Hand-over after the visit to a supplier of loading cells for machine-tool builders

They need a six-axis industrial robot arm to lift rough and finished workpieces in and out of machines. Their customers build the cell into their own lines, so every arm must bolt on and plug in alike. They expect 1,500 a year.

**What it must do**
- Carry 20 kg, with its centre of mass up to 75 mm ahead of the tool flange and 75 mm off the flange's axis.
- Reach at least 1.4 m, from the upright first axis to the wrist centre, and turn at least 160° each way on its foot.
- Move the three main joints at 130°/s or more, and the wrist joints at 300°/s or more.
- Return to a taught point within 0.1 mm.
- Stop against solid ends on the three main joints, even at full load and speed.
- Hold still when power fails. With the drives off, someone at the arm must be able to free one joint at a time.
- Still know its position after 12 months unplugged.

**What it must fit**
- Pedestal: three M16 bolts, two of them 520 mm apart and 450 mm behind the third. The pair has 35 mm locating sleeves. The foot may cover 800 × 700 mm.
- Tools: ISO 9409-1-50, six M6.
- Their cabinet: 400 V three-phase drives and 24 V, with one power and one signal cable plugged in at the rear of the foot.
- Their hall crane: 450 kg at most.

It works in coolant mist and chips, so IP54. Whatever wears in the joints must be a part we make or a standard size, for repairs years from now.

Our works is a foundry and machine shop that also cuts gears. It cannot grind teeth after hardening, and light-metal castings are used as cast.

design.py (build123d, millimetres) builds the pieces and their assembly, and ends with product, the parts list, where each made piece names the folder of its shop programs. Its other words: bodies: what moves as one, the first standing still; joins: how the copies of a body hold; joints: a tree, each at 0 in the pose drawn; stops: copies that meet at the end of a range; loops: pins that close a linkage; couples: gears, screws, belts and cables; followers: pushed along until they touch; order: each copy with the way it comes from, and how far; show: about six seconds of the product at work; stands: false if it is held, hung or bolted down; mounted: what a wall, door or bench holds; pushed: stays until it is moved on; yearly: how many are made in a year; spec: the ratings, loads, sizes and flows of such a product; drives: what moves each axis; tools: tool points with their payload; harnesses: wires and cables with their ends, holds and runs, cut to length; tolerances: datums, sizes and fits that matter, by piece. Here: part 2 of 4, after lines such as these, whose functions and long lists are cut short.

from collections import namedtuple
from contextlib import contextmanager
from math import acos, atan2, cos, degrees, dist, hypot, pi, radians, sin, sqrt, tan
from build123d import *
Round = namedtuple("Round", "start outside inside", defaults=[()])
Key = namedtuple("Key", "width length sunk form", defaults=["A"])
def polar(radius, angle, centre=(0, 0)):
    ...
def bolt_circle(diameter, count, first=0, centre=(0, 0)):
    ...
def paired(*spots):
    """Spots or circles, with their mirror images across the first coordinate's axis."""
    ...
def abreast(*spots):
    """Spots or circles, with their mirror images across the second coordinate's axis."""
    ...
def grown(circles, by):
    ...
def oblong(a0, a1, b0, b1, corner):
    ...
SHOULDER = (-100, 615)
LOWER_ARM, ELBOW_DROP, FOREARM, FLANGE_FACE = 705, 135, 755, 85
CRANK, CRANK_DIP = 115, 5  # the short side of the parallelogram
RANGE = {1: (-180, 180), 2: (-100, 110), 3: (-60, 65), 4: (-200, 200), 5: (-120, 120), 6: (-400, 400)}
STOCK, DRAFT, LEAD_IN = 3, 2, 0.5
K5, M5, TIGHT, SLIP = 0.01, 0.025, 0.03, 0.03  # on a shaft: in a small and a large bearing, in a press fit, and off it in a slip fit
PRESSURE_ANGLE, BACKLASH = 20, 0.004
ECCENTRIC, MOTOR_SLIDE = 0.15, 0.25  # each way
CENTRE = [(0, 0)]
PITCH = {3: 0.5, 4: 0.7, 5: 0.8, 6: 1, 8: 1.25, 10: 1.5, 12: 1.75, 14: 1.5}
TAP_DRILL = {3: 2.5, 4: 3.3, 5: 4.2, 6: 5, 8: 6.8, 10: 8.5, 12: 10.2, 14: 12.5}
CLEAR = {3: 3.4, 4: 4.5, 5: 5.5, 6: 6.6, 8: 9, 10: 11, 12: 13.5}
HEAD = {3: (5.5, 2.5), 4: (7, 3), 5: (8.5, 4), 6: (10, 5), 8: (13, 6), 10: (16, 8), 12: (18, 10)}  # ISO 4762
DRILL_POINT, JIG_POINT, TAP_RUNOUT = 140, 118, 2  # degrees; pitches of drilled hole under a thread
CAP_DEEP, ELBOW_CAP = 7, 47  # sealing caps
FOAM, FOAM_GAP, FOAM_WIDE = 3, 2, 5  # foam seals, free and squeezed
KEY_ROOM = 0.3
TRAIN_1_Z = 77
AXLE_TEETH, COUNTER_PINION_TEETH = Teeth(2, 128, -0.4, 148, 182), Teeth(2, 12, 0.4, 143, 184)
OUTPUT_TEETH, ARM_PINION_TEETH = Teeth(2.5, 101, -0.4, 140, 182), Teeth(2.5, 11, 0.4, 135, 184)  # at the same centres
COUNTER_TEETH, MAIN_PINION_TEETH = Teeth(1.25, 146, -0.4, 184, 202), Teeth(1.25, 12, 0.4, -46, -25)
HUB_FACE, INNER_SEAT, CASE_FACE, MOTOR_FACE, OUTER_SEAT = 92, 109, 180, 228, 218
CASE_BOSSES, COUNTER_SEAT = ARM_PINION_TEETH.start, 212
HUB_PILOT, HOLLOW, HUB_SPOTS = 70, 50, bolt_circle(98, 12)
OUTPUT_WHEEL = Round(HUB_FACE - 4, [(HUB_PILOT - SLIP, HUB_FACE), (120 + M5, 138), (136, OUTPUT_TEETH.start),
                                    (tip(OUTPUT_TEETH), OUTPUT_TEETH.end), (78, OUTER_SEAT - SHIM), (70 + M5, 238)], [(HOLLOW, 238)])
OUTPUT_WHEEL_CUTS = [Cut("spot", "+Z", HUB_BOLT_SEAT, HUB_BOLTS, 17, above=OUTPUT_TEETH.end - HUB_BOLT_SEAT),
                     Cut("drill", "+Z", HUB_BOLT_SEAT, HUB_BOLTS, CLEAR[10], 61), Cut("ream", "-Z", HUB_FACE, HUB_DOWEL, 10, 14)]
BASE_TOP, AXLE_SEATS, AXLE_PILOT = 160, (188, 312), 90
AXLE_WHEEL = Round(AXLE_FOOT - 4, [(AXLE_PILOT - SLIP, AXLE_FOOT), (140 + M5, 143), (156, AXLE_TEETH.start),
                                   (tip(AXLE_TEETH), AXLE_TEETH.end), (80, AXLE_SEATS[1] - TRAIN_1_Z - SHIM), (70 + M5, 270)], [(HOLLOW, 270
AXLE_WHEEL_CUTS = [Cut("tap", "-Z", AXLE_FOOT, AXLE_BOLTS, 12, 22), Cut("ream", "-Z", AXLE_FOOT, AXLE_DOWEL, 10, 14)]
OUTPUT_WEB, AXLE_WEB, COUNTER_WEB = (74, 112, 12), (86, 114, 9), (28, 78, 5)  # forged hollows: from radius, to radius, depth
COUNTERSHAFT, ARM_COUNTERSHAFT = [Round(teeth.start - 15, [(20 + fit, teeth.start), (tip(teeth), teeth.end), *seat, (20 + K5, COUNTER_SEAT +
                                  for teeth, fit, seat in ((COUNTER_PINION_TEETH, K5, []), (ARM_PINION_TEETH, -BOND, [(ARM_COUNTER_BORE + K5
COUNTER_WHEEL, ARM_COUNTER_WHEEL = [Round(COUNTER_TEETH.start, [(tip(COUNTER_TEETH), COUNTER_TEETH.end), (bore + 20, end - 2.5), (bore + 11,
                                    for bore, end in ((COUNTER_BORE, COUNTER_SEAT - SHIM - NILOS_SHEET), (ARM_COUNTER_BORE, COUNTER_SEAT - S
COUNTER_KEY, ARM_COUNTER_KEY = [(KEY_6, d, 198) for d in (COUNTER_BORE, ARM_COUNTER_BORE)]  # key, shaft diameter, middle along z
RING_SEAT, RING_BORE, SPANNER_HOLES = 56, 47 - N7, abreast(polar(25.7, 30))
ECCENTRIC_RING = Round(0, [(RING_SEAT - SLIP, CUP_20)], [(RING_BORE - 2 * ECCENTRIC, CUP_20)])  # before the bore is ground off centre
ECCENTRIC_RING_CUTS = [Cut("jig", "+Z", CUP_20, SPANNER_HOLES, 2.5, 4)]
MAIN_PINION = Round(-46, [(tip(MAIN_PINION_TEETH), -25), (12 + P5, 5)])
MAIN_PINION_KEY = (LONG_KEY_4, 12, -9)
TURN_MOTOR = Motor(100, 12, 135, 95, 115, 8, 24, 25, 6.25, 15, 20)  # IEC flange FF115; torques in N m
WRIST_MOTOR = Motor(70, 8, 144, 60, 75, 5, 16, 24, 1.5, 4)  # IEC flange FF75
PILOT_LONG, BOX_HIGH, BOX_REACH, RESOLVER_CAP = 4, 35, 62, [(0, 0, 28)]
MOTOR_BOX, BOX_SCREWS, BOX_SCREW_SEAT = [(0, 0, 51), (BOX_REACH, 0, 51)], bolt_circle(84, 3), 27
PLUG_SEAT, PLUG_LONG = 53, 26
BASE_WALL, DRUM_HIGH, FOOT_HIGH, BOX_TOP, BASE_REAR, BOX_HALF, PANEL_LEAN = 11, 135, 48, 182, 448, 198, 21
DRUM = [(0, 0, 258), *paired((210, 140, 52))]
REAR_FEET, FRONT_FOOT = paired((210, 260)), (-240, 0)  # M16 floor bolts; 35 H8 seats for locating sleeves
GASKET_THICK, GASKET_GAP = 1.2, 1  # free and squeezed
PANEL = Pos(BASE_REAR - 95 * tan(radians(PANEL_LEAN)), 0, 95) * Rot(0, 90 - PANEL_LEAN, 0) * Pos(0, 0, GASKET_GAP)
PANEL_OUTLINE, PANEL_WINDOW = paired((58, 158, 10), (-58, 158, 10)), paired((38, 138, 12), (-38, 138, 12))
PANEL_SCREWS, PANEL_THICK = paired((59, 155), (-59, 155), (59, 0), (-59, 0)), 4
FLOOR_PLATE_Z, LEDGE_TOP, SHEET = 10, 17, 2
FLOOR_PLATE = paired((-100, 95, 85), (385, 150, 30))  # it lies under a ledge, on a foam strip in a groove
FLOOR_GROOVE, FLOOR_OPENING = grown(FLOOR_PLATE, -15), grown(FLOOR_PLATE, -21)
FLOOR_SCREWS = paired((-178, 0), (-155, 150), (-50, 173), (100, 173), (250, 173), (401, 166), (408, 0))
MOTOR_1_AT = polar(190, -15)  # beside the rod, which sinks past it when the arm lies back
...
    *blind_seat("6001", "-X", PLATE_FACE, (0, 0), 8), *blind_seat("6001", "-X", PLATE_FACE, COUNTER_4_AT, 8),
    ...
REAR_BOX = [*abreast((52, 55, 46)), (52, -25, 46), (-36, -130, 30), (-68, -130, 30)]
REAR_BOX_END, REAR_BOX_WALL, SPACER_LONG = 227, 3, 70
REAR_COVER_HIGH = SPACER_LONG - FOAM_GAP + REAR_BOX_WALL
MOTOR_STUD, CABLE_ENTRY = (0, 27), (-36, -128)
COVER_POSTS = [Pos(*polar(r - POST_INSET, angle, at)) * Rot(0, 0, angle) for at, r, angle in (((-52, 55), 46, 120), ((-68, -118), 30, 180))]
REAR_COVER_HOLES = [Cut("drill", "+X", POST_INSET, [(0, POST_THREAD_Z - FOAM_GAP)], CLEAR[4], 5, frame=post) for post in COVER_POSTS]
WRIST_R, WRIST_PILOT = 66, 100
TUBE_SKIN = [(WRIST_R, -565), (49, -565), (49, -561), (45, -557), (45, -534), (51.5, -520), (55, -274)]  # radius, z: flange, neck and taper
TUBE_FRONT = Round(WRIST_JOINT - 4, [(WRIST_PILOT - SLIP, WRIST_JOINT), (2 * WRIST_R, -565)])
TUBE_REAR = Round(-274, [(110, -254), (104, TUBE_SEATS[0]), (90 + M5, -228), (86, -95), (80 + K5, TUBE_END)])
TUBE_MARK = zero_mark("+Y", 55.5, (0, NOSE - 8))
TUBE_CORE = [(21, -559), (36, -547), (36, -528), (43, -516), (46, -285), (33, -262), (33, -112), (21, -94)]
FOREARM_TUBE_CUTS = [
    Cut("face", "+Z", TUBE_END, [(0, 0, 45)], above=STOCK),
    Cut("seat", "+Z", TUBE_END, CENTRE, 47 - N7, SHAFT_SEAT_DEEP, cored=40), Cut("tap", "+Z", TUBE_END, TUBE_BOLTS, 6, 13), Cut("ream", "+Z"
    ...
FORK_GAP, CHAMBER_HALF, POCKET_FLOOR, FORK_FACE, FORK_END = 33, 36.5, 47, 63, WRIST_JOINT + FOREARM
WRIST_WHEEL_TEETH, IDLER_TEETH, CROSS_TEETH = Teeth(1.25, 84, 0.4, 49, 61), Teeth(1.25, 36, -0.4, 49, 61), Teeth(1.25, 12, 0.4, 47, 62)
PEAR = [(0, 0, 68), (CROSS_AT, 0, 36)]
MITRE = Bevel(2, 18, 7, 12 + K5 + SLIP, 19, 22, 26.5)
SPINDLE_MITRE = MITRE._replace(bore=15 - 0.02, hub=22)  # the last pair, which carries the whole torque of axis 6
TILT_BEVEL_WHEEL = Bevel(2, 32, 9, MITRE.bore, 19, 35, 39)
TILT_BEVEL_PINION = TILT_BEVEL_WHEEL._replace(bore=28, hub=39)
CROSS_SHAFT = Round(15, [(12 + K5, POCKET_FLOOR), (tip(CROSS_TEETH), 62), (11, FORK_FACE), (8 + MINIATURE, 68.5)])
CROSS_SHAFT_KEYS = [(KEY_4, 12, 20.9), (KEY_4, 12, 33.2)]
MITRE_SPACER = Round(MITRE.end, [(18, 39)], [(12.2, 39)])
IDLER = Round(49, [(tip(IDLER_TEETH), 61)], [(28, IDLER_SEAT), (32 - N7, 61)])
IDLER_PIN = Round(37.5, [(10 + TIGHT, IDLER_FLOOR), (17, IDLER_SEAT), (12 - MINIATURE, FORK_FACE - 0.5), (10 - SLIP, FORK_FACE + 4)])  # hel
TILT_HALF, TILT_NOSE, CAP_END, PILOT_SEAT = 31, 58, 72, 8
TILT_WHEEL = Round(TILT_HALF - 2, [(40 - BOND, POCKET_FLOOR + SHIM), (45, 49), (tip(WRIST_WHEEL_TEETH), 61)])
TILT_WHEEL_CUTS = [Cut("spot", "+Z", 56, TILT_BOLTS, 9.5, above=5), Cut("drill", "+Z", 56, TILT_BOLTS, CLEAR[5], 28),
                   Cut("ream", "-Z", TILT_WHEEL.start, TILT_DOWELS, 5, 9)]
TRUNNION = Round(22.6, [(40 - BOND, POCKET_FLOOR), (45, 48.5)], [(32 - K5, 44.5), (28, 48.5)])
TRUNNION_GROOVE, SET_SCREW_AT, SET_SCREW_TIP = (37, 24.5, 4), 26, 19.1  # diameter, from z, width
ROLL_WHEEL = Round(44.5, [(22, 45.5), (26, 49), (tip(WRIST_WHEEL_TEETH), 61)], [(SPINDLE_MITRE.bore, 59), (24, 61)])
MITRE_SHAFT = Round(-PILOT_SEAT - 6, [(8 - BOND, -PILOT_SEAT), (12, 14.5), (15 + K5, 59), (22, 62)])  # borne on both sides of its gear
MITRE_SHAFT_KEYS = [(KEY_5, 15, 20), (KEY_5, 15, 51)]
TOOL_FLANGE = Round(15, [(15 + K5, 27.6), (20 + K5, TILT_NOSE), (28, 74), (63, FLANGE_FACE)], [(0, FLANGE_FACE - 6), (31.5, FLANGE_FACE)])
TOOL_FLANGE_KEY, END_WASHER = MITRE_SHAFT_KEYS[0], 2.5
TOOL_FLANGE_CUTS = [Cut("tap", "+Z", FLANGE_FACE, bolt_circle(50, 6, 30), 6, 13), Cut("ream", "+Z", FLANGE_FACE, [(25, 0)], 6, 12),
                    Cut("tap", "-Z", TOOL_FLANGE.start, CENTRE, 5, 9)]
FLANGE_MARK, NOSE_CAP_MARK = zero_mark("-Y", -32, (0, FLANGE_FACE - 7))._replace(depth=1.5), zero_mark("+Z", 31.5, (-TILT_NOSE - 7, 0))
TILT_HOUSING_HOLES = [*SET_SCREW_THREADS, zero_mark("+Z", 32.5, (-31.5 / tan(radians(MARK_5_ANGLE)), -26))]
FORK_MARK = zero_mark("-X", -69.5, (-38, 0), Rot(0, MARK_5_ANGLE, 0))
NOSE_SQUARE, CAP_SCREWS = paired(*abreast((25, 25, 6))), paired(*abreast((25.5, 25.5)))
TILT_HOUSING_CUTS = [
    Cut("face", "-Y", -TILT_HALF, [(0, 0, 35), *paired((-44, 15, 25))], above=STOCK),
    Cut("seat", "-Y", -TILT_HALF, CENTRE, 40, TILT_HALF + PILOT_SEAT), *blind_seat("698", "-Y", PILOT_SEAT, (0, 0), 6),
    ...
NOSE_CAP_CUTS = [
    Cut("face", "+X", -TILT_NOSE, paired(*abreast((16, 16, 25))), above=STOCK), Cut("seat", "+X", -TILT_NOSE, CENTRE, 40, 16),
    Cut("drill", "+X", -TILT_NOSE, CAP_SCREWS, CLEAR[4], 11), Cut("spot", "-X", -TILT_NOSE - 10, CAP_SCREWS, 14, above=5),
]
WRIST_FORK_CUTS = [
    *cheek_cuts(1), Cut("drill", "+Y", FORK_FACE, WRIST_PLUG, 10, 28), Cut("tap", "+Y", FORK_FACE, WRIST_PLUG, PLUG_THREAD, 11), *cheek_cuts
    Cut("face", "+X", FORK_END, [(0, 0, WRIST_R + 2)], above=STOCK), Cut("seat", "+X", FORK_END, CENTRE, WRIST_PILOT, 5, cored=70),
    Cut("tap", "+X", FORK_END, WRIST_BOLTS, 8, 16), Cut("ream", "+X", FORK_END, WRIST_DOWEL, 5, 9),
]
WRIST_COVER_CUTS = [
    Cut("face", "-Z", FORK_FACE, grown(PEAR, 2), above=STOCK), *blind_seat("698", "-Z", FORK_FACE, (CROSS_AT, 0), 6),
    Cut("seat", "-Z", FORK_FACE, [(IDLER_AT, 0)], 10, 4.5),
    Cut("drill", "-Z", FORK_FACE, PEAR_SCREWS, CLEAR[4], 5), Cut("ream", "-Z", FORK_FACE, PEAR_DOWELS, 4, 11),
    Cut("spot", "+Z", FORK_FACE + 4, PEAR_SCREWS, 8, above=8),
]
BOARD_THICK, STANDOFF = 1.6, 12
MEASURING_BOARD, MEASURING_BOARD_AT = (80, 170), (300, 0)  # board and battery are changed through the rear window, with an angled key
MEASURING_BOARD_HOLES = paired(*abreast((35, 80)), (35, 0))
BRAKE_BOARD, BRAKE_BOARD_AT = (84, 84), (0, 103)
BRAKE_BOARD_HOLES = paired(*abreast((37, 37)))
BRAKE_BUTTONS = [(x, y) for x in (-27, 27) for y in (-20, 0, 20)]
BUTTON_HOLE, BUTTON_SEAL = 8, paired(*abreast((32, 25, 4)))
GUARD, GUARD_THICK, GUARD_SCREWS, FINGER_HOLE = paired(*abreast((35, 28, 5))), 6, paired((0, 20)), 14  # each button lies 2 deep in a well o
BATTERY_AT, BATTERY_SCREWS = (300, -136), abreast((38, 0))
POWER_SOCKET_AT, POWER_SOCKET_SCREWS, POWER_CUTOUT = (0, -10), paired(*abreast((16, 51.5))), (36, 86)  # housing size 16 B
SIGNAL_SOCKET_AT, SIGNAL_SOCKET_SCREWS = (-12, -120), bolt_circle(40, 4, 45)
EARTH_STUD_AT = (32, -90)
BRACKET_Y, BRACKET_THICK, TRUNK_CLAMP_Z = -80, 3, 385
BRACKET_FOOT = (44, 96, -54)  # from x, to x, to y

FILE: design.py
BRACKET_OUTLINE = [(96, 345), (128, 365), (128, 500), (118, 528), (92, 528), (80, 400), (-12, 400), (-12, 370), (44, 360)]  # x, z
SPARE_SCREWS = [(98, 439), (98, 475)]  # for the holder of a tool's cables
BASE_CLAMP_AT, BASE_CLAMP_TURN, GLAND = (140, -85), 45, 25
CLAMPS = {"Base clamp": (26, 28), "Trunk clamp": (26, -BRACKET_Y), "Arm clamp": (18, 22), "Motor clamp": (16, 20), "Loop clamp": (13, 28)}  # bore, stand-off
MOTOR_CLAMP_Z = {"+Y": 65, "+X": 105}  # the side clamp and its cables stay under the rod's lowest sweep
CABINET_NETS = ["+24V", "GND", "A", "B", "PTC0", "PTC6", "SCREEN"]


def resolver_nets(n):
    """The pins of a resolver's plug; the motors' thermistors stand in one chain."""
    return ["EXC", "GND", f"SIN{n}", "REF", f"COS{n}", "REF", f"PTC{n - 1}", f"PTC{n}", "SCREEN"]


# ================================================================ Features

PLANES = {"X": Plane.YZ, "Y": Plane.XZ, "Z": Plane.XY}
WAYS = {sign + name: Vector(*way) * int(sign + "1") for name, way in zip("XYZ", ((1, 0, 0), (0, 1, 0), (0, 0, 1))) for sign in "+-"}
ON_FACE = (Align.CENTER, Align.CENTER, Align.MIN)


def level_plane(axis, level):
    return Plane(WAYS["+" + axis] * level, PLANES[axis].x_dir, PLANES[axis].z_dir)


def face_place(way, level, spot=(0, 0)):
    """A place at a spot of a face, with z pointing out of it."""
    plane = level_plane(way[1], level)
    return Plane(plane.from_local_coords(tuple(spot[:2])), plane.x_dir, WAYS[way]).location


def belt(circles):
    """The arcs on which a belt lies round the circles: centre, radius, start angle, sweep."""
    middle = [sum(circle[k] for circle in circles) / len(circles) for k in (0, 1)]
    outmost = [max(circles, key=lambda c: c[2] + (c[0] - middle[0]) * cos(radians(a + 0.5)) + (c[1] - middle[1]) * sin(radians(a + 0.5))) for a in range(360)]
    touched = [circle for k, circle in enumerate(outmost) if circle != outmost[k - 1]]
    leaves = [degrees(atan2(b[1] - a[1], b[0] - a[0]) - acos((a[2] - b[2]) / dist(a[:2], b[:2]))) for a, b in zip(touched, touched[1:] + touched[:1])]
    return [(c[:2], c[2], leaves[k - 1], (leaves[k] - leaves[k - 1]) % 360) for k, c in enumerate(touched)]


def outline(circles, axis="Z", level=0):
    """A sketch of the belt round the circles."""
    with BuildSketch(level_plane(axis, level)) as sketch:
        if len(circles) == 1:
            with Locations(circles[0][:2]):
                Circle(circles[0][2])
        else:
            with BuildLine():
                arcs = [CenterArc(*arc) for arc in belt(circles)]
                for arc, following in zip(arcs, arcs[1:] + arcs[:1]):
                    Line(arc @ 1, following @ 0)
            make_face()
    return sketch.sketch


def figure(points, plane, corner=0):
    with BuildSketch(plane) as sketch:
        with BuildLine():
            Polyline(*points, close=True)
        make_face()
        if corner:
            fillet(sketch.vertices(), corner)
    return sketch.sketch


def slab(circles, axis, start, end, draft=DRAFT, edge=0):
    """The outline drawn out from start to end, narrowing by the draft, with its far edge rounded."""
    way = WAYS[("+" if end > start else "-") + axis]
    with BuildPart() as block:
        face = outline(circles, axis, start).face()
        extrude(face if face.normal_at().dot(way) > 0 else -face, abs(end - start), taper=draft)
        if edge:
            fillet(block.faces().sort_by(Axis((0, 0, 0), way))[-1].edges(), edge)
    return block.part


def pad(*sizes, **more):
    add(slab(*sizes, **more))


def pocket(*sizes, **more):
    add(slab(*sizes, **more), mode=Mode.SUBTRACT)


def band(circles, width, start, end):
    """A flat ring that follows the outline, between two heights."""
    with BuildPart() as ring:
        pad(grown(circles, width / 2), "Z", start, end, 0)
        pocket(grown(circles, -width / 2), "Z", start, end, 0)
    return ring.part


def spun(points, axis="Z", corner=0):
    """A solid of revolution through (radius, along the axis), with the corners off the axis rounded."""
    plane, about = {"Z": (Plane.XZ, Axis.Z), "X": (Plane.ZX, Axis.X)}[axis]
    with BuildPart() as solid:
        with BuildSketch(plane) as half:
            add(figure(points, Plane.XY))
            if corner:
                fillet([v for v in half.vertices() if v.X > 0.01], corner)
        revolve(axis=about)
    return solid.part


def flank(start, steps, outward=1):
    """(radius, z) along the steps of a turned shape, with a lead-in on each edge that stands out."""
    points = []
    for k, (d, end) in enumerate(steps):
        for z, other, way in ((start, k - 1, 1), (end, k + 1, -1)):
            rise = outward * (d - steps[other][0]) / 2 if 0 <= other < len(steps) else d
            lead = min(LEAD_IN, rise / 2.5, (end - start) / 2.5) if d else 0
            points += [(d / 2 - outward * lead, z), (d / 2, z + way * lead)][::way] if lead > 0 else [(d / 2, z)]
        start = end
    return points


def turned(shape):
    inside = shape.inside or [(0, shape.outside[-1][1])]
    return spun(flank(shape.start, shape.outside) + flank(shape.start, inside, -1)[::-1])


def cut_groove(d, start, width):
    add(spun([(d / 2, start), (d, start), (d, start + width), (d / 2, start + width)]), mode=Mode.SUBTRACT)


def gap_flank(module, count, shift, depth=1.25):
    """One side of the gap between two involute teeth, from the root up: (radius, degrees off the gap's middle)."""
    pitch, angle = module * count / 2, radians(PRESSURE_ANGLE)
    base, root, top = pitch * cos(angle), pitch + module * (shift - depth), pitch + module * (shift + 1.05)
    at_base = (pi / 2 - 2 * shift * tan(angle) + BACKLASH / module) / count - (tan(angle) - angle)
    radii = [max(base, root) + (top - max(base, root)) * (k / 5) ** 1.5 for k in range(6)]
    points = [(r, degrees(at_base + tan(acos(base / r)) - acos(base / r))) for r in radii]
    return [(root, points[0][1])] * (root < base) + points


def tooth_gap(side):
    """A sketch of one gap about the x axis, from the points of its upper side."""
    with BuildSketch() as gap:
        with BuildLine():
            for points in (side, [(x, -y) for x, y in side]):
                Spline(*points[-6:])
                Polyline((side[0][0], 0), *points[:-5])
                Polyline(points[-1], (side[-1][0] + 1, points[-1][1]), (side[-1][0] + 1, 0))
        make_face()
    return gap.sketch


def cut_teeth(teeth):
    gap = tooth_gap([polar(*point) for point in gap_flank(teeth.module, teeth.count, teeth.shift)])
    with BuildPart() as cutter:
        extrude(Pos(0, 0, teeth.start - 0.2) * gap, teeth.end - teeth.start + 0.4, dir=(0, 0, 1))
    with PolarLocations(0, teeth.count, 180 / teeth.count):
        add(cutter.part, clean=False, mode=Mode.SUBTRACT)


def web_hollows(teeth, web):
    """The two forged hollows that leave a web between a wheel's hub and rim."""
    inner, outer, depth = web
    slope, above = 0.5, 8
    return [spun([(inner - slope * above, z - way * above), (outer + slope * above, z - way * above),
                  (outer - slope * depth, z + way * depth), (inner + slope * depth, z + way * depth)], corner=3)
            for z, way in ((teeth.start, 1), (teeth.end, -1))]


def key_shape(key, high):
    with BuildPart() as shape:
        with BuildSketch(Plane.YZ):
            (SlotOverall if key.form == "A" else Rectangle)(key.length, key.width, rotation=90)
        extrude(amount=high)
    return shape.part


def key_place(key, d, z):
    return Pos(d / 2 - key.sunk, 0, z)


def seat_of(key):
    """A milled seat has round ends, which lie beyond those of a square-ended key."""
    return key if key.form == "A" else Key(key.width, key.length + key.width, key.sunk)


def cut_key_seats(*seats):
    for seat in seats:
        add(key_place(*seat) * key_shape(seat_of(seat[0]), seat[0].width), mode=Mode.SUBTRACT)


def keyway_top(key, d, _=0):
    return d / 2 - key.sunk + key.width + KEY_ROOM


def cut_keyway(key, d, z, length=80):
    with Locations((0, 0, z)):
        Box(keyway_top(key, d), key.width, length, align=(Align.MIN, Align.CENTER, Align.CENTER), mode=Mode.SUBTRACT)


def drilled(cut):
    """Diameter and full depth of the drill that makes or starts a hole."""
    if cut.kind == "tap":
        return TAP_DRILL[cut.d], cut.depth + TAP_RUNOUT * PITCH[cut.d]
    return (cut.d - 0.2, cut.depth + 1) if cut.kind == "ream" else (cut.d, cut.depth)


def point_length(d, kind="drill"):
    return d / 2 / tan(radians((JIG_POINT if kind == "jig" else DRILL_POINT) / 2))


def machine(cuts):
    """Takes the faces, seats and holes of a list off the part that is being built."""
    for cut in cuts:
        if cut.kind == "face":
            top = cut.level + int(cut.way[0] + "1") * (cut.above + 0.5)
            add(cut.frame * slab(cut.spots, cut.way[1], cut.level, top, 0), mode=Mode.SUBTRACT)
            continue
        r = cut.d / 2
        if cut.kind == "lap":
            add(band(cut.spots, cut.d, cut.level, cut.level - int(cut.way[0] + "1") * cut.depth), mode=Mode.SUBTRACT)
            continue
        mouth = [(r + LEAD_IN, 0), (r, -LEAD_IN)] if cut.kind in ("seat", "ground") else [(r, cut.above)]
        floor = [(r, -cut.depth), (0, -cut.depth)]
        if cut.kind in ("drill", "jig", "ream", "tap"):
            d, depth = drilled(cut)
            floor = [*dict.fromkeys([floor[0], (d / 2, -cut.depth), (d / 2, -depth)]), (0, -depth - point_length(d, cut.kind))]
        hole = spun([(0, mouth[0][1]), *mouth, *floor])
        add([cut.frame * face_place(cut.way, cut.level, spot) * hole for spot in cut.spots], mode=Mode.SUBTRACT)


def plate(circles, holes, thick, axis="Z", level=0):
    """A flat piece with round holes, given as (diameter, spots)."""
    with BuildPart() as flat:
        with BuildSketch(level_plane(axis, level)):
            add(outline(circles))
            for d, spots in holes:
                with Locations(*spots):
                    Circle(d / 2, mode=Mode.SUBTRACT)
        extrude(amount=thick)
    return flat.part


def hexagon(across, start, end):
    with BuildPart() as prism:
        with BuildSketch(Plane.XY.offset(start)):
            RegularPolygon(across / 2, 6, major_radius=False)
        extrude(amount=end - start)
    return prism.part


def about(centre, spots):
    return [(centre[0] + a, centre[1] + b) for a, b in spots]


# ================================================================ Castings
# The pattern maker's small fillets in inside corners are left out


def connector_box(wall):
    """The raised rear of the base, or with a wall the room in it."""
    lean = tan(radians(PANEL_LEAN))
    rear, top = BASE_REAR - wall / cos(radians(PANEL_LEAN)), BOX_TOP - wall
    side = [(160, -30), (rear + 30 * lean, -30), (rear - top * lean, top), (290 + wall / 3, top), (160, 78 - 1.3 * wall)]
    with BuildPart() as box:
        extrude(figure(side, Plane.XZ), 220, both=True)
        add(slab(oblong(100, 500, wall - BOX_HALF, BOX_HALF - wall, 20), "Z", -30, 200), mode=Mode.INTERSECT)
        fillet([e for e in box.edges() if e.center().Z > 0 and e.center().X > 170], 4 if wall else 13)
        split(bisect_by=Plane.XY.offset(-STOCK))
    return box.part


def base_skin():
    with BuildPart() as skin:
        pad(DRUM, "Z", -STOCK, DRUM_HIGH, 3, edge=12)
        add(spun([(0, 130), (236, 130), (236, DRUM_HIGH - 0.5), (98, 156), (96, BASE_TOP + STOCK), (0, BASE_TOP + STOCK)]))
        add(connector_box(0))
        for side in (1, -1):
            pad([(-5, side * 232, 29), (146, side * 254, 24), (146, side * 200, 24)], "Z", -STOCK, 102, 5, edge=10)
            pad([(210, side * 260, 40), (195, side * 200, 52)], "Z", -STOCK, FOOT_HIGH + 2, 3, edge=7)
        pad(paired((-249, 32, 26), (-215, 44, 26)), "Z", -STOCK, 62, 4, edge=12)
        pocket([(*FRONT_FOOT, 28), (-300, 0, 36)], "Z", 150, FOOT_HIGH + 2, 3)
    return skin.part


def base_room():
    with BuildPart() as room:
        pad(grown(DRUM, -BASE_WALL), "Z", -STOCK, DRUM_HIGH - 13, 3, edge=6)
        add(spun([(0, 118), (228, 118), (228, 121), (100, 141), (82, 126), (35, 126), (33, 170), (0, 170)]))
        add(connector_box(BASE_WALL))
        pocket([(*FRONT_FOOT, 40), (-300, 0, 60)], "Z", 150, -STOCK, 1)
        pocket([(100, 0, 400)], "Z", FLOOR_PLATE_Z - STOCK, LEDGE_TOP, 0)
        pad(FLOOR_OPENING, "Z", 0, LEDGE_TOP + 1, 0)
        for spot in FLOOR_SCREWS:
            pocket([(*spot, 9)], "Z", LEDGE_TOP, 28, 3)
        pocket([(*STOP_AT, 24), (*polar(250, COUNTER_1_ANGLE + 180), 16)], "Z", STOP_SEAT, STOP_SEAT - STOP_PIN_DEPTH - 6, 3)
        for side in (1, -1):
            pad([(20, side * 226, 22), (140, side * 249, 14), (140, side * 200, 14)], "Z", LEDGE_TOP, 88, 5, edge=4)
        add(PANEL * slab(PANEL_WINDOW, "Z", -20, 10, 0))
    return room.part


def base_casting():
    with BuildPart() as casting:
        add(base_skin())
        add(base_room(), mode=Mode.SUBTRACT)
    return casting.part


def neck():
    """The apron that rises from the sump and carries the two gear cases."""
    wall, back = 11, 32
    with BuildPart() as room:
        loft([outline(paired((front + r, half - r, r - wall), (90, half - 30, 30 - wall)), "Z", z + (z > DECK)) for z, front, half, r in NECK[1:]])
        split(bisect_by=Plane.YZ.offset(back), keep=Keep.BOTTOM)
    with BuildPart() as apron:
        loft([outline(paired((front + r, half - r, r), (20, half - 30, 30)), "Z", z) for z, front, half, r in NECK])
        add(room.part, mode=Mode.SUBTRACT)
        pocket(oblong(-CASE_BACK - 10, CASE_BACK + 10, APRON_TOP, 700, 22), "X", -300, 100, 0)
        pocket(oblong(-CASE_BACK - 13, CASE_BACK + 13, DECK - 8, 700, 6), "X", 10, 100, 0)
    return apron.part


def gear_case():
    """The case of axis 3; that of axis 2 is its mirror image."""
    with BuildPart() as case:
        pad(on_case(CASE), "Y", CASE_FACE + STOCK, CASE_BACK, edge=9)
        pad([(-95, 738, 32), (*LUG_AT, 25), (15, 660, 36)], "Y", CASE_FACE + STOCK, CASE_FACE - 32, edge=6)
        pad([(*SHOULDER, 90)], "Y", CASE_BACK + 1, 96, 20)
    return case.part


def gear_case_room():
    with BuildPart() as room:
        pad(on_case(CASE_ROOM), "Y", CASE_FACE + STOCK, CASE_BACK + 10, edge=6)
        pocket([(*SHOULDER, 96)], "Y", CASE_BACK, 137, 3)
        pocket(on_case([(*COUNTER_AT, 39), (80, 0, 30)]), "Y", CASE_BACK, CASE_BOSSES, 3)
        pocket([(*ARM_STOP_AT, 26), (*polar(90, ARM_STOP[1], SHOULDER), 24)], "Y", CASE_BACK, CASE_BOSSES, 3)
        pad([(*SHOULDER, 72)], "Y", 140, 90, 0)
    return room.part


def sump_room():
    with BuildPart() as room:
        pad(grown(SUMP, -SUMP_WALL), "Z", FRAME_FOOT - STOCK, 286, 1, edge=5)
        add(spun([(0, 280), (54, 280), (53, TOWER_SEAT), (42, TOWER_SEAT), (42, TOWER_TOP + 5), (0, TOWER_TOP + 5)]))
    return room.part


def frame_rooms():
    case = gear_case_room()
    return [sump_room(), case, case.mirror(Plane.XZ)]


def frame_skin():
    with BuildPart() as skin:
        add(neck())
        pad(SUMP, "Z", FRAME_FOOT - STOCK, DECK, 1, edge=10)
        pad([(0, 0, 66)], "Z", DECK - 1, TOWER_TOP + STOCK, 3, edge=6)
        pad([(*corner, 12) for corner in bolt_circle(118, 4, 45, MOTOR_1_AT)], "Z", DECK - 10, TRAIN_1_Z + MOTOR_FACE + STOCK)
        pad([(*COUNTER_1_AT, 38)], "Z", DECK - 1, BRACKET_SEAT, edge=2)
        add(slab(grown(SUMP, 1.5), "Z", FRAME_FOOT, DECK, 1) & slab(RATING_PAD, "Y", -100, -160, 0))
        pad([(x, y - 4, 20) for x, y in BRACKET_SCREWS], "Z", DECK - 1, BRACKET_SEAT, edge=2)
        case = gear_case()
        add([case, case.mirror(Plane.XZ)])
    return skin.part


def frame_casting():
    with BuildPart() as casting:
        add(frame_skin())
        add(frame_rooms(), mode=Mode.SUBTRACT)
    return casting.part


def sump_cover_casting():
    with BuildPart() as casting:
        pad(SUMP, "Z", FRAME_FOOT + STOCK, SUMP_SCREW_SEAT - 1, edge=2)
        pad([(0, 0, 114)], "Z", SUMP_SCREW_SEAT, SUMP_COVER_FOOT, 15, edge=6)
        pad([(*polar(40, COUNTER_1_ANGLE), 66), (*COUNTER_1_AT, 40), *[(*spot, 22) for spot in DOG_DOWELS]], "Z", SUMP_SCREW_SEAT, DOG_BOSS, 8, edge=3)
        pocket([(0, 0, 82)], "Z", SUMP_COVER_FOOT, FRAME_FOOT + STOCK + 1)
    return casting.part


def dome(rim, middle, crown):
    """A flat-topped dome through three (radius, z)."""
    with BuildPart() as solid:
        with BuildSketch(Plane.XZ):
            with BuildLine():
                ThreePointArc(rim, middle, crown)
                Polyline(crown, (0, crown[1]), (0, rim[1]), rim)
            make_face()
        revolve(axis=Axis.Z)
    return solid.part


def case_cover_room():
    with BuildPart() as room:
        pad(CASE_ROOM, "Z", CASE_FACE - STOCK, COVER_CEILING, 3, edge=4)
        add(dome((130, COVER_CEILING - 2), (116, 232), (84, 248)))
        pocket([(0, 0, 63)], "Z", 253, OUTER_SEAT - 2, 3)
        pocket([(*COUNTER_AT, 40)], "Z", 248, COVER_CEILING, 3)
        pad([(0, 0, 46)], "Z", COVER_CEILING, 246, 3)
    return room.part


def case_cover_skin():
    with BuildPart() as skin:
        pad(CASE, "Z", CASE_FACE - STOCK, 219, 3, edge=20)
        add(dome((162, 194), (140, 234), (96, COVER_CROWN - 5)))
        pad([(0, 0, 93)], "Z", COVER_CROWN - 6, COVER_CROWN, 10, edge=2)
        for boss in COVER_BOSSES:
            pad([boss], "Z", 244, COVER_CROWN - 2, 5, edge=4)
        pad([(*COUNTER_AT, 42), (90, 0, 60)], "Z", 213, 237, 20, edge=8)
        pad(oblong(186, 292, -53, 53, 14), "Z", 198, MOTOR_FACE + STOCK)
    return skin.part


def case_cover_casting():
    with BuildPart() as casting:
        add(case_cover_skin())
        add(case_cover_room(), mode=Mode.SUBTRACT)
    return casting.part


def arm_section(z, front, rear, half, corner, wall=0):
    """A rounded box whose front and back are crowned, so that they draw from the middle plane."""
    crown = 3
    corners = paired((front + corner + crown, half - corner, corner), (rear - corner - crown, half - corner, corner))
    return outline(grown([*corners, (front + corner, 0, corner), (rear - corner, 0, corner)], -wall), "Z", z)


def landing(end, way):
    """The outline of the lug that meets the buffer past this end of the range."""
    angle = ARM_STOP[1] - end - way * OVERTRAVEL
    return [(*polar(ARM_BUFFER_R + back, angle - way * 90, polar(along, angle)), 12) for along, back in LANDING]


def lower_arm_skin():
    with BuildPart() as skin:
        loft([arm_section(*row) for row in ARM_ROWS])
        for side, face in ((1, HUB_FACE - 2), (-1, HUB_FACE)):
            pad([(0, 0, FOOT_BOSS)], "Y", 0, side * (face + STOCK), 1.5, edge=5)
            pad([(0, LOWER_ARM, ELBOW_BOSS)], "Y", 0, side * (ELBOW_HALF + STOCK), 1.5, edge=5)
            add(BUFFER * slab(oblong(-BUFFER_SEAT, 13, -12, 12, 5), "Y", 0, side * BUFFER_HALF, 1.5))
            for end, way in zip(RANGE[2], (-1, 1)):
                pad(landing(end, way), "Y", 0, side * 82, 1.5, edge=2)
        pad(LUG_BUFFER_PAD, "Y", 0, LUG_BUFFER_Y + LUG_BUFFER / 2, 1.5)
    return skin.part


def lower_arm_room():
    with BuildPart() as room:
        hollow = [arm_section(*row, ARM_WALL) for row in ARM_ROWS[2:8]]
        loft(hollow)
        loft([hollow[-1], arm_section(*ARM_THROAT)])
        pad(oblong(-FOOT_GAP, FOOT_GAP, -150, 175, 40), "X", -190, 140, 0)
        pad(oblong(-ELBOW_GAP, ELBOW_GAP, 545, 790, 30), "X", -140, 80, 0)
        pad(LUG_RECESS, "Y", 0, 100, 0)
        pad([(0, 0, 82)], "Y", 0, 120, 0)
        pad([(0, 0, HOLLOW / 2)], "Y", 0, -120, 0)
        pad([(0, LOWER_ARM, ELBOW_CAP / 2 - STOCK)], "Y", -100, 100, 0)
    return room.part


def lower_arm_casting():
    with BuildPart() as casting:
        add(lower_arm_skin())
        add(lower_arm_room(), mode=Mode.SUBTRACT)
    return casting.part


def crank_casting():
    with BuildPart() as casting:
        pad([(0, 0, 62), (CRANK, 0, CRANK_EYE)], "Y", LEVER_FACE - STOCK, LEVER_BACK)
        pad([(0, 0, 60)], "Y", LEVER_BACK, HUB_FACE + STOCK, 1.5)
        pocket([(0, 0, 28)], "Y", HUB_FACE + STOCK, LEVER_FACE - STOCK - 1, 3)
    return casting.part


def parallel_rod_casting():
    with BuildPart() as casting:
        for end, way in zip(ROD_ENDS, (1, -1)):
            pad([(*end, ROD_EYE)], "Y", ROD_SIDES[1] + STOCK, ROD_SIDES[0], 3, edge=3)
            pad([(7, end[1], 26), (9, end[1] + way * 65, 27), (0, end[1] + way * 165, ROD_HALF - 2)], "Y", ROD_SIDES[1] + STOCK, SHANK_SIDE - 1, 3, edge=5)
        pad([(*end, ROD_HALF) for end in ROD_ENDS], "Y", ROD_SIDES[1] + STOCK, SHANK_SIDE, 3, edge=6)
        for end in ROD_ENDS:
            pocket([(*end, 23.5)], "Y", ROD_SIDES[0], ROD_SIDES[1] + STOCK + 1, 3)
    return casting.part


def arm_housing_skin():
    with BuildPart() as skin:
        add(spun([(0, NOSE - STOCK), (77, NOSE - STOCK), (77, -218), (73, -212), (82, -84), (0, -84)], "X", corner=4))
        pad(GEAR_BOX, "X", PLATE_FACE + STOCK, -88, 1, edge=14)
        pad(abreast((82, -64, 17)), "X", -60, -184, 0, edge=10)
        for side in (1, -1):
            pad([(*ELBOW, 46), (-104, -146, 14), (-170, -72, 12), (-62, -74, 12)], "Y", side * EAR_INSIDE, side * (EAR_FACE - 1), edge=7)
            pad([(*ELBOW, 47)], "Y", side * EAR_INSIDE, side * (EAR_FACE + STOCK))
            pad([(-226, -2, 8), (-176, -66, 9)], "Y", side * 40, side * 88, edge=5)
            pad(LOAD_PAD, "Y", side * 55, side * LOAD_PAD_FACE, edge=3)
        pad([(*ELBOW, 44), *grown(ROD_LUG, 1)], "Y", EAR_INSIDE, EAR_FACE - 2, edge=6)
        pad(ROD_LUG, "Y", EAR_INSIDE, LEVER_FACE + 1, 0)
        pad([KEEL[1], *ROD_LUG], "Y", KEEL_SIDES[1], LEVER_FACE + 1, 0)
        pad(KEEL, "Y", *KEEL_SIDES[::-1], 0)
        blend = slab(grown(KEEL, 6), "Y", LEVER_FACE + 2, LEVER_FACE - 5, 45)
        add(blend & slab([KEEL[1], *ROD_LUG], "Y", LEVER_FACE + 2, LEVER_FACE - 5, 0))
        pad(KEEL_ROOT, "Y", *KEEL_SIDES[::-1], 0)
        pad([(*ROD_PIN_AT, 26)], "Y", LEVER_FACE + 1, LEVER_FACE - STOCK)
    return skin.part


def arm_housing_room():
    with BuildPart() as room:
        add(spun([(0, NOSE - 30), (58, NOSE - 30), (58, -222), (63, -212), (68, -110), (51, -100), (51, -60), (0, -60)], "X"))
        pad(grown(GEAR_BOX, -GEAR_BOX_WALL), "X", PLATE_FACE + STOCK, GEAR_FLOOR, 0.5, edge=3)
    return room.part


def arm_housing_casting():
    with BuildPart() as casting:
        add(arm_housing_skin())
        add(arm_housing_room(), mode=Mode.SUBTRACT)
    return casting.part


def motor_plate_casting():
    return slab(GEAR_BOX, "X", PLATE_FACE - STOCK, PLATE_BACK + STOCK)


def forearm_tube_room(past):
    return spun([(0, TUBE_FRONT.start - past), (TUBE_CORE[0][0], TUBE_FRONT.start - past), *TUBE_CORE, (TUBE_CORE[-1][0], TUBE_END + past), (0, TUBE_END + past)])


def wrist_fork_skin():
    with BuildPart() as skin:
        add(spun([(0, 30), (58, 30), (62, 138), (WRIST_R, 148), (WRIST_R, FORK_END + STOCK), (0, FORK_END + STOCK)], "X"))
        for side in (1, -1):
            pad(grown(PEAR, 1.7), "Y", 0, side * (FORK_FACE + STOCK), 1.5)
            pocket(grown(PEAR, -11), "Y", side * (FORK_FACE + STOCK), side * POCKET_FLOOR)
    return skin.part


def wrist_fork_rooms():
    """The gap in which the tilt housing swings, and the chamber of the bevel gears."""
    clear, swing = 34, RANGE[5][1]
    reach = polar(130, 180 - swing)
    gap = slab([(0, 0, clear), (*reach, clear), (-80, reach[1], clear), (-80, 0, clear)], "Y", -FORK_GAP, FORK_GAP, 0)
    with BuildPart() as swept:
        add([gap, gap.mirror(Plane.XY)])
    with BuildPart() as chamber:
        pad([(CROSS_AT, 0, 37), (FORK_END + 20, 0, 37)], "Y", -CHAMBER_HALF, CHAMBER_HALF, 0)
        fillet(chamber.edges().filter_by(Axis.Y, reverse=True), 6)
    return [swept.part, chamber.part]


def wrist_fork_casting():
    with BuildPart() as casting:
        add(wrist_fork_skin())
        add(wrist_fork_rooms(), mode=Mode.SUBTRACT)
    return casting.part


def wrist_cover_casting():
    with BuildPart() as casting:
        pad(PEAR, "Z", FORK_FACE - STOCK, FORK_FACE + 8, 3, edge=3)
        pad([(0, 0, 50)], "Z", FORK_FACE + 7, FORK_FACE + 11, 60)
        pad(paired((96, 23, 5), (112, 6, 12)), "Z", FORK_FACE + 7, FORK_FACE + 12, 10, edge=1.5)
    return casting.part


def tilt_housing_casting():
    return slab([(0, 0, TILT_HALF + 0.8), *paired((-TILT_NOSE - STOCK + 4, TILT_HALF - 3.2, 4))], "Y", -TILT_HALF - STOCK, TILT_HALF + STOCK, 1.2)


def nose_cap_casting():
    return slab(NOSE_SQUARE, "X", STOCK - TILT_NOSE, -CAP_END, edge=3)


def make_base():
    with BuildPart() as base:
        add(base_casting())
        machine([*BASE_CUTS, PANEL_THREADS])
    return base.part


def make_frame():
    with BuildPart() as frame:
        add(frame_casting())
        machine([*FRAME_CUTS, *FRAME_HOLES])
    return frame.part


def make_sump_cover():
    with BuildPart() as cover:
        add(sump_cover_casting())
        machine([*SUMP_COVER_CUTS, SUMP_COVER_MARK])
    return cover.part

def make_case_cover():
    with BuildPart() as cover:
        add(case_cover_casting())
        machine(CASE_COVER_CUTS)
    return cover.part


def make_lower_arm():
    with BuildPart() as arm:
        add(lower_arm_casting())
        machine([*LOWER_ARM_CUTS, *LOWER_ARM_MARKS, LUG_BUFFER_THREAD])
    return arm.part


def make_crank():
    with BuildPart() as crank:
        add(crank_casting())
        machine(CRANK_CUTS)
    return crank.part


def make_parallel_rod():
    with BuildPart() as rod:
        add(parallel_rod_casting())
        machine(ROD_CUTS)
    return rod.part


def make_arm_housing():
    with BuildPart() as housing:
        add(arm_housing_casting())
        machine([*ARM_HOUSING_CUTS, *ARM_HOUSING_HOLES])
    return housing.part


def make_motor_plate():
    with BuildPart() as lid:
        add(motor_plate_casting())
        machine(MOTOR_PLATE_CUTS)
    return lid.part


def make_wrist_fork():
    with BuildPart() as fork:
        add(wrist_fork_casting())
        machine([*WRIST_FORK_CUTS, FORK_MARK])
    return fork.part


def make_wrist_cover():
    with BuildPart() as cover:
        add(wrist_cover_casting())
        machine(WRIST_COVER_CUTS)
    return cover.part


def make_tilt_housing():
    with BuildPart() as housing:
        add(tilt_housing_casting())
        machine([*TILT_HOUSING_CUTS, *TILT_HOUSING_HOLES])
    return housing.part


def make_nose_cap():
    with BuildPart() as cap:
        add(nose_cap_casting())
        machine([*NOSE_CAP_CUTS, NOSE_CAP_MARK])
    return cap.part


def tube_flank():
    return [*flank(TUBE_FRONT.start, TUBE_FRONT.outside)[:-2], *TUBE_SKIN, *flank(TUBE_REAR.start, TUBE_REAR.outside)[2:]]


def make_forearm_tube():
    with BuildPart() as tube:
        add(spun([(0, TUBE_FRONT.start), *tube_flank(), (0, TUBE_END)]))
        add(forearm_tube_room(1), mode=Mode.SUBTRACT)
        machine([*FOREARM_TUBE_CUTS, TUBE_MARK])
    return tube.part


# ================================================================ Gears, shafts and pins


def make_output_wheel():
    with BuildPart() as wheel:
        add(turned(OUTPUT_WHEEL))
        add(web_hollows(OUTPUT_TEETH, OUTPUT_WEB), mode=Mode.SUBTRACT)
        machine(OUTPUT_WHEEL_CUTS)
        cut_teeth(OUTPUT_TEETH)
    return wheel.part


def make_axle_wheel():
    with BuildPart() as wheel:
        add(turned(AXLE_WHEEL))
        add(web_hollows(AXLE_TEETH, AXLE_WEB), mode=Mode.SUBTRACT)
        machine(AXLE_WHEEL_CUTS)
        cut_teeth(AXLE_TEETH)
    return wheel.part


def make_countershaft():
    with BuildPart() as shaft:
        add(turned(COUNTERSHAFT))
        cut_key_seats(COUNTER_KEY)
        cut_teeth(COUNTER_PINION_TEETH)
    return shaft.part


def make_arm_countershaft():
    with BuildPart() as shaft:
        add(turned(ARM_COUNTERSHAFT))
        cut_key_seats(ARM_COUNTER_KEY)
        cut_teeth(ARM_PINION_TEETH)
    return shaft.part


def make_eccentric_ring():
    with BuildPart() as ring:
        add(turned(ECCENTRIC_RING))
        with Locations((0, -ECCENTRIC)):
            Hole(RING_BORE / 2)
        machine(ECCENTRIC_RING_CUTS)
    return ring.part


def counter_wheel(blank, seat):
    with BuildPart() as wheel:
        add(turned(blank))
        add(web_hollows(COUNTER_TEETH, COUNTER_WEB), mode=Mode.SUBTRACT)
        cut_keyway(*seat)
        cut_teeth(COUNTER_TEETH)
    return wheel.part


def make_counter_wheel():
    return counter_wheel(COUNTER_WHEEL, COUNTER_KEY)


def make_arm_counter_wheel():
    return counter_wheel(ARM_COUNTER_WHEEL, ARM_COUNTER_KEY)


def make_main_pinion():
    with BuildPart() as pinion:
        add(turned(MAIN_PINION))
        cut_key_seats(MAIN_PINION_KEY)
        cut_teeth(MAIN_PINION_TEETH)
    return pinion.part


def make_bearing_carrier():
    with BuildPart() as carrier:
        add(turned(BEARING_CARRIER))
    return carrier.part


def make_crank_pin():
    with BuildPart() as pin:
        add(turned(CRANK_PIN))
        machine(ROD_PIN_CUTS)
    return pin.part


def make_rod_pin():
    with BuildPart() as pin:
        add(turned(ROD_PIN))
        machine(ROD_PIN_CUTS)
    return pin.part


def make_dog_pin():
    with BuildPart() as pin:
        add(turned(DOG_PIN))
    return pin.part


def make_elbow_pin():
    with BuildPart() as pin:
        add(turned(ELBOW_PIN))
        machine(ELBOW_PIN_CUTS)
    return pin.part


def make_tube_wheel():
    with BuildPart() as wheel:
        add(turned(TUBE_WHEEL))
        machine(TUBE_WHEEL_CUTS)
        cut_teeth(TUBE_TEETH)
    return wheel.part


def make_small_countershaft():
    with BuildPart() as shaft:
        add(turned(SMALL_COUNTERSHAFT))
        cut_key_seats(SMALL_COUNTER_KEY)
        cut_teeth(SMALL_COUNTER_PINION_TEETH)
    return shaft.part


def make_small_counter_wheel():
    with BuildPart() as wheel:
        add(turned(SMALL_COUNTER_WHEEL))
        cut_keyway(*SMALL_COUNTER_KEY)
        cut_teeth(SMALL_COUNTER_TEETH)
    return wheel.part


def make_short_pinion():
    with BuildPart() as pinion:
        add(turned(SHORT_PINION))
        cut_key_seats(WRIST_PINION_KEY)
        cut_teeth(SHORT_PINION_TEETH)
    return pinion.part


def make_long_pinion():
    with BuildPart() as pinion:
        add(turned(LONG_PINION))
        cut_key_seats(WRIST_PINION_KEY)
        cut_teeth(LONG_PINION_TEETH)
    return pinion.part


def make_outer_shaft():
    with BuildPart() as shaft:
        add(turned(OUTER_SHAFT))
        cut_groove(*CIRCLIP_GROOVE)
        cut_key_seats(*OUTER_SHAFT_KEYS)
    return shaft.part


def make_inner_shaft():
    with BuildPart() as shaft:
        add(turned(INNER_SHAFT))
        cut_key_seats(*INNER_SHAFT_KEYS)
    return shaft.part


def make_outer_gear():
    with BuildPart() as gear:
        add(turned(OUTER_GEAR))
        cut_keyway(*OUTER_SHAFT_KEYS[1])
        cut_teeth(OUTER_GEAR_TEETH)
    return gear.part


def make_inner_gear():
    with BuildPart() as gear:
        add(turned(INNER_GEAR))
        cut_keyway(*INNER_SHAFT_KEYS[1])
        cut_teeth(INNER_GEAR_TEETH)
    return gear.part


def make_cross_shaft():
    with BuildPart() as shaft:
        add(turned(CROSS_SHAFT))
        cut_key_seats(*CROSS_SHAFT_KEYS)
        cut_teeth(CROSS_TEETH)
    return shaft.part


def make_mitre_spacer():
    with BuildPart() as spacer:
        add(turned(MITRE_SPACER))
    return spacer.part


def make_idler():
    with BuildPart() as gear:
        add(turned(IDLER))
        cut_teeth(IDLER_TEETH)
    return gear.part


def make_idler_pin():
    with BuildPart() as pin:
        add(turned(IDLER_PIN))
    return pin.part


def make_tilt_wheel():
    with BuildPart() as wheel:
        add(turned(TILT_WHEEL))
        machine(TILT_WHEEL_CUTS)
        cut_teeth(WRIST_WHEEL_TEETH)
    return wheel.part


def make_trunnion():
    with BuildPart() as sleeve:
        add(turned(TRUNNION))
        cut_groove(*TRUNNION_GROOVE)
    return sleeve.part


def make_roll_wheel():
    with BuildPart() as wheel:
        add(turned(ROLL_WHEEL))
        cut_keyway(*MITRE_SHAFT_KEYS[1])
        cut_teeth(WRIST_WHEEL_TEETH)
    return wheel.part


def make_mitre_shaft():
    with BuildPart() as shaft:
        add(turned(MITRE_SHAFT))
        cut_key_seats(*MITRE_SHAFT_KEYS)
    return shaft.part


def make_tool_flange():
    with BuildPart() as flange:
        add(turned(TOOL_FLANGE))
        machine([*TOOL_FLANGE_CUTS, FLANGE_MARK])
        cut_key_seats(TOOL_FLANGE_KEY)
    return flange.part


def back_cone(bevel, height):
    """(radius, z) on a mitre gear's back cone, so far above the pitch cone. The cones' apex is the origin."""
    pitch = bevel.module * bevel.count / 2
    return pitch + height / sqrt(2), pitch - height / sqrt(2)


def toe_scale(bevel):
    return 1 - bevel.face / hypot(*back_cone(bevel, 0))


def bevel_flanks(bevel):
    """The outside and the inside of a mitre gear's blank, each from the toe to the hub's end."""
    heel, under = back_cone(bevel, bevel.module), back_cone(bevel, -1.6 * bevel.module)
    toe, dish = [(r * toe_scale(bevel), z * toe_scale(bevel)) for r, z in (heel, under)]
    hub = flank(bevel.back, [(bevel.hub + 3, bevel.end - 1.2), (bevel.hub, bevel.end)])[2:]
    outside = [toe, heel, (heel[0], bevel.back - LEAD_IN), (heel[0] - LEAD_IN, bevel.back), (hub[0][0], bevel.back), *hub]
    return outside, [(toe[0] - 0.3, toe[1]), (dish[0] - 0.3, dish[1]), *flank(dish[1], [(bevel.bore, bevel.end)], -1)]


def bevel_gap_side(bevel):
    """One side of a gap on the back cone: (height above the pitch cone, half width)."""
    count = bevel.count * sqrt(2)
    return [polar(r, angle, (-bevel.module * count / 2, 0)) for r, angle in gap_flank(bevel.module, count, -0.01, 1.15)]


def bevel_gear(bevel, seat):
    pitch = back_cone(bevel, 0)[0]
    sections = [Plane((pitch * f, 0, pitch * f), (1, 0, -1), (1, 0, 1)) * tooth_gap([(x * f, y * f) for x, y in bevel_gap_side(bevel)])
                for f in (toe_scale(bevel) - 0.04, 1.16)]
    with BuildPart() as gap:
        loft(sections)
    outside, inside = bevel_flanks(bevel)
    with BuildPart() as gear:
        add(spun(outside + inside[::-1]))
        with PolarLocations(0, bevel.count, 180 / bevel.count):
            add(gap.part, mode=Mode.SUBTRACT)
        cut_keyway(*seat)
    return gear.part


def make_mitre_gear():
    return bevel_gear(MITRE, CROSS_SHAFT_KEYS[0])


def make_spindle_mitre_gear():
    return bevel_gear(SPINDLE_MITRE, TOOL_FLANGE_KEY)


def make_tilt_bevel_wheel():
    return bevel_gear(TILT_BEVEL_WHEEL, CROSS_SHAFT_KEYS[1])


def make_tilt_bevel_pinion():
    return bevel_gear(TILT_BEVEL_PINION, OUTER_SHAFT_KEYS[0])


# ================================================================ Sheet, mouldings and boards

STANDOFF_HOLE = 4.2
CONNECTOR_THREADS = [*about(POWER_SOCKET_AT, POWER_SOCKET_SCREWS), *about(SIGNAL_SOCKET_AT, SIGNAL_SOCKET_SCREWS), *about(BRAKE_BOARD_AT, GUARD_SCREWS), EARTH_STUD_AT]
MOTOR_STUDS = [about(at, [MOTOR_STUD])[0] for at in WRIST_MOTORS_AT.values()]


def make_floor_plate():
    holes = [(CLEAR[5], FLOOR_SCREWS), (STANDOFF_HOLE, about(MEASURING_BOARD_AT, MEASURING_BOARD_HOLES) + about(BATTERY_AT, BATTERY_SCREWS)),
             (CLEAR[6], [BASE_CLAMP_AT])]
    return plate(FLOOR_PLATE, holes, SHEET)


def make_tower_cover():
    """One of two halves, which close in the grommet's groove once the harness is in."""
    with BuildPart() as half:
        add(plate([(0, 0, 58)], [(CLEAR[4], TOWER_SCREWS), (GROMMET_HOLE, CENTRE)], SHEET))
        split(bisect_by=Plane.ZX)
    return half.part


def make_rod_cap():
    return plate([(0, 0, ROD_CAP_R)], [(CLEAR[10], CENTRE)], ROD_CAP_THICK)


def make_stop_dog():
    return plate([(0, 0, DOG_R), (DOG_LONG, 0, DOG_R)], [(DOG_PIVOT, CENTRE)], DOG_THICK)


def make_button_guard():
    return plate(GUARD, [(FINGER_HOLE, BRAKE_BUTTONS), (CLEAR[4], GUARD_SCREWS)], GUARD_THICK)


def make_button_seal():
    return plate(BUTTON_SEAL, [(BUTTON_HOLE, BRAKE_BUTTONS)], FOAM)


def make_connector_plate():
    holes = [(CLEAR[5], PANEL_SCREWS), (STANDOFF_HOLE, about(BRAKE_BOARD_AT, BRAKE_BOARD_HOLES)), (BUTTON_HOLE, about(BRAKE_BOARD_AT, BRAKE_BUTTONS)),
             (23.5, [SIGNAL_SOCKET_AT]), (4, CONNECTOR_THREADS)]
    with BuildPart() as panel:
        add(plate(PANEL_OUTLINE, holes, PANEL_THICK))
        with BuildSketch():
            with Locations(POWER_SOCKET_AT):
                RectangleRounded(*POWER_CUTOUT, 2)
        extrude(amount=PANEL_THICK, mode=Mode.SUBTRACT)
    return panel.part


def make_connector_gasket():
    with BuildPart() as gasket:
        add(plate(PANEL_OUTLINE, [(CLEAR[5], PANEL_SCREWS)], GASKET_THICK))
        pocket(PANEL_WINDOW, "Z", 0, GASKET_THICK, 0)
    return gasket.part


def make_rear_plate():
    holes = [(44, about((0, -5), WRIST_MOTORS_AT.values())), (CLEAR[5], MOTOR_STUDS), (GLAND + 0.5, [CABLE_ENTRY]),
             (CLEAR[4], [tuple(post.position)[:2] for post in COVER_POSTS])]
    return plate(REAR_BOX, holes, SHEET)


def make_cable_bracket():
    x0, x1, toe = BRACKET_FOOT
    t = BRACKET_THICK
    back, bent = BRACKET_Y - t, BRACKET_SEAT + 3 * t
    with BuildPart() as bracket:
        with BuildSketch(Plane.YZ.offset(x0)) as angle:
            Polygon((back, BRACKET_SEAT), (toe, BRACKET_SEAT), (toe, BRACKET_SEAT + t), (BRACKET_Y, BRACKET_SEAT + t), (BRACKET_Y, bent), (back, bent), align=None)
            fillet(angle.vertices().sort_by_distance((back, BRACKET_SEAT))[0], 2 * t)
            fillet(angle.vertices().sort_by_distance((BRACKET_Y, BRACKET_SEAT + t))[0], t)
        extrude(amount=x1 - x0)
        extrude(figure([(x0, bent), (x1, bent), *BRACKET_OUTLINE], level_plane("Y", back)), t, dir=(0, 1, 0))
        with Locations(*[(*spot, BRACKET_SEAT + t) for spot in BRACKET_SCREWS]):
            Hole(CLEAR[6] / 2, t)
        with Locations(*[face_place("+Y", BRACKET_Y, spot) for spot in [(0, TRUNK_CLAMP_Z), *SPARE_SCREWS]]):
            Hole(CLEAR[6] / 2, t)
    return bracket.part


def rear_cover_body(wall=0):
    return slab(grown(REAR_BOX, -wall), "Z", 0, REAR_COVER_HIGH - wall, 1.5, edge=9 - wall)


def make_rear_cover():
    with BuildPart() as cover:
        add(rear_cover_body())
        add(rear_cover_body(REAR_BOX_WALL), mode=Mode.SUBTRACT)
        with Locations(*[(*spot, REAR_COVER_HIGH) for spot in MOTOR_STUDS]):
            Hole(CLEAR[5] / 2, REAR_BOX_WALL)
        machine(REAR_COVER_HOLES)
    return cover.part


def make_elbow_buffer():
    """A rubber collar round the front of the lower arm, on two steel sleeves; the upper arm lands on it past its range."""
    with BuildPart() as buffer:
        pad(oblong(-BUFFER_SEAT - 22, 30, -BUFFER_HALF - 7, BUFFER_HALF + 7, 24), "Z", -10, 10, 0)
        split(bisect_by=Plane.YZ.offset(10), keep=Keep.BOTTOM)
        inside = paired((20, BUFFER_HALF), (1.9 - BUFFER_SEAT, BUFFER_HALF))
        extrude(figure([*inside[:2], (-BUFFER_SEAT, 0), *inside[:1:-1]], Plane.XY), 10, both=True, mode=Mode.SUBTRACT)
        Cylinder(4, 200, rotation=(90, 0, 0), mode=Mode.SUBTRACT)
    return buffer.part


STOP_BUFFER = [(0, 52), (11.9, 52), (12.4, 0), (27, 0), (26, 42), (22, 52), (12, 56), (0, 56)]  # radius, z; drawn free, and stretched over its pin
ARM_BUFFER = [(12.4, 0), (ARM_BUFFER_R + 0.2, 0), (ARM_BUFFER_R - 0.2, 35), (12, 35)]


def make_stop_buffer():
    with BuildPart() as buffer:
        add(spun(STOP_BUFFER))
        fillet([e for e in buffer.edges().filter_by(GeomType.CIRCLE) if 20 < e.radius < 26.5], 12)
    return buffer.part


def make_arm_buffer():
    with BuildPart() as buffer:
        add(spun(ARM_BUFFER))
    return buffer.part


def board(size, holes):
    return plate(oblong(-size[0] / 2, size[0] / 2, -size[1] / 2, size[1] / 2, 2), [(3.2, holes)], BOARD_THICK)


def make_measuring_board():
    return board(MEASURING_BOARD, MEASURING_BOARD_HOLES)


def make_brake_board():
    return board(BRAKE_BOARD, BRAKE_BOARD_HOLES)


# ================================================================ Bought parts


def rotor_steps(motor, play=0):
    """Shaft, magnet drum, brake disc and resolver rotor."""
    shaft, size, long = motor.shaft, motor.square, motor.length + motor.cap
    steps = [(shaft, 22), (0.5 * size, long - 48), (shaft, long - 36), (0.6 * size, long - 31), (shaft, long - 24), (0.3 * size, long - 15)]
    return [(d + 2 * play, z + (play if d > shaft else -play)) for d, z in steps]


def make_rotor(motor, seat):
    key, d, _ = seat
    with BuildPart() as rotor:
        add(turned(Round(-motor.nose, rotor_steps(motor), [(d, 6), (0, motor.length + motor.cap - 15)])))
        cut_keyway(key, d, -20, 50)
    return rotor.part


def stator(motor):
    half, screws = motor.square / 2, bolt_circle(motor.circle, 4, 45)
    with BuildPart() as case:
        pad(oblong(-half, half, -half, half, 7), "Z", 0, motor.length, 0)
        if motor.cap:
            pad(RESOLVER_CAP, "Z", motor.length, motor.length + motor.cap, 0, edge=2)
        add(turned(Round(-PILOT_LONG, [(motor.pilot - SLIP, 1)])))
        for x, y in screws:
            flute = HEAD[motor.screw][0] / 2 + 1.5
            pocket([(x, y, flute), (2 * x, y, flute), (x, 2 * y, flute)], "Z", motor.flange, motor.length, 0)
        with Locations(*[(*spot, motor.flange) for spot in screws]):
            Hole(CLEAR[motor.screw] / 2, motor.flange)
        with Locations((0, 0, 24), (0, 0, motor.length - 44)):  # seams of the end shield and the brake housing
            with PolarLocations(half, 4):
                Box(1.6, motor.square, 1.2, mode=Mode.SUBTRACT)
        add(turned(Round(-PILOT_LONG - 1, rotor_steps(motor, 0.05))), mode=Mode.SUBTRACT)
    return case.part


def socket_place(way):
    """The mouth of the socket in a main motor's connection box."""
    return face_place(way, PLUG_SEAT * int(way[0] + "1"), (0 if way == "-X" else BOX_REACH - 10, BOX_HIGH / 2 - 2))


MOTOR_CLAMP_SEATS = [face_place(way, TURN_MOTOR.square / 2, (0, z)) for way, z in MOTOR_CLAMP_Z.items()]


def make_main_motor(motor, clamp_seats=()):
    with BuildPart() as case:
        add(stator(motor))
        with Locations(*[(*spot, motor.length) for spot in BOX_SCREWS]):
            Hole(2.5, 11)
        for seat in clamp_seats:
            with Locations(seat):
                Hole(3, 12)
    return case.part


def make_connection_box(way):
    with BuildPart() as box:
        pad(MOTOR_BOX, "Z", 0, BOX_HIGH - 7, 0)
        pad(grown(MOTOR_BOX, 1.5), "Z", BOX_HIGH - 7, BOX_HIGH, edge=4)
        pad([(0, 0, 30)], "Z", BOX_HIGH, BOX_HIGH + 3, 40)
        pocket(grown(RESOLVER_CAP, 0.2), "Z", 0, TURN_MOTOR.cap + 2, 0)
        add(socket_place(way) * turned(Round(-6, [(24, 0)])))
        add(socket_place(way) * slab([(0, 0, 9)], "Z", 0, -10, 0), mode=Mode.SUBTRACT)
        with Locations(*[(*spot, BOX_HIGH) for spot in BOX_SCREWS]):
            CounterBoreHole(CLEAR[5] / 2, 5, BOX_HIGH - BOX_SCREW_SEAT)
    return box.part


WRIST_SOCKETS = {"power": ((0, 3), (16, 12)), "signal": ((0, -13), (16, 10))}  # middle, size


def make_wrist_motor():
    with BuildPart() as case:
        add(stator(WRIST_MOTOR))
        with Locations((*MOTOR_STUD, WRIST_MOTOR.length)):
            Hole(2.5, 10)
        for at, size in WRIST_SOCKETS.values():
            with Locations((*at, WRIST_MOTOR.length)):
                Box(*size, 3, align=ON_FACE)
    return case.part


def make_motor_plug():
    return turned(Round(-9, [(18, 0), (24, 14), (17, PLUG_LONG)]))
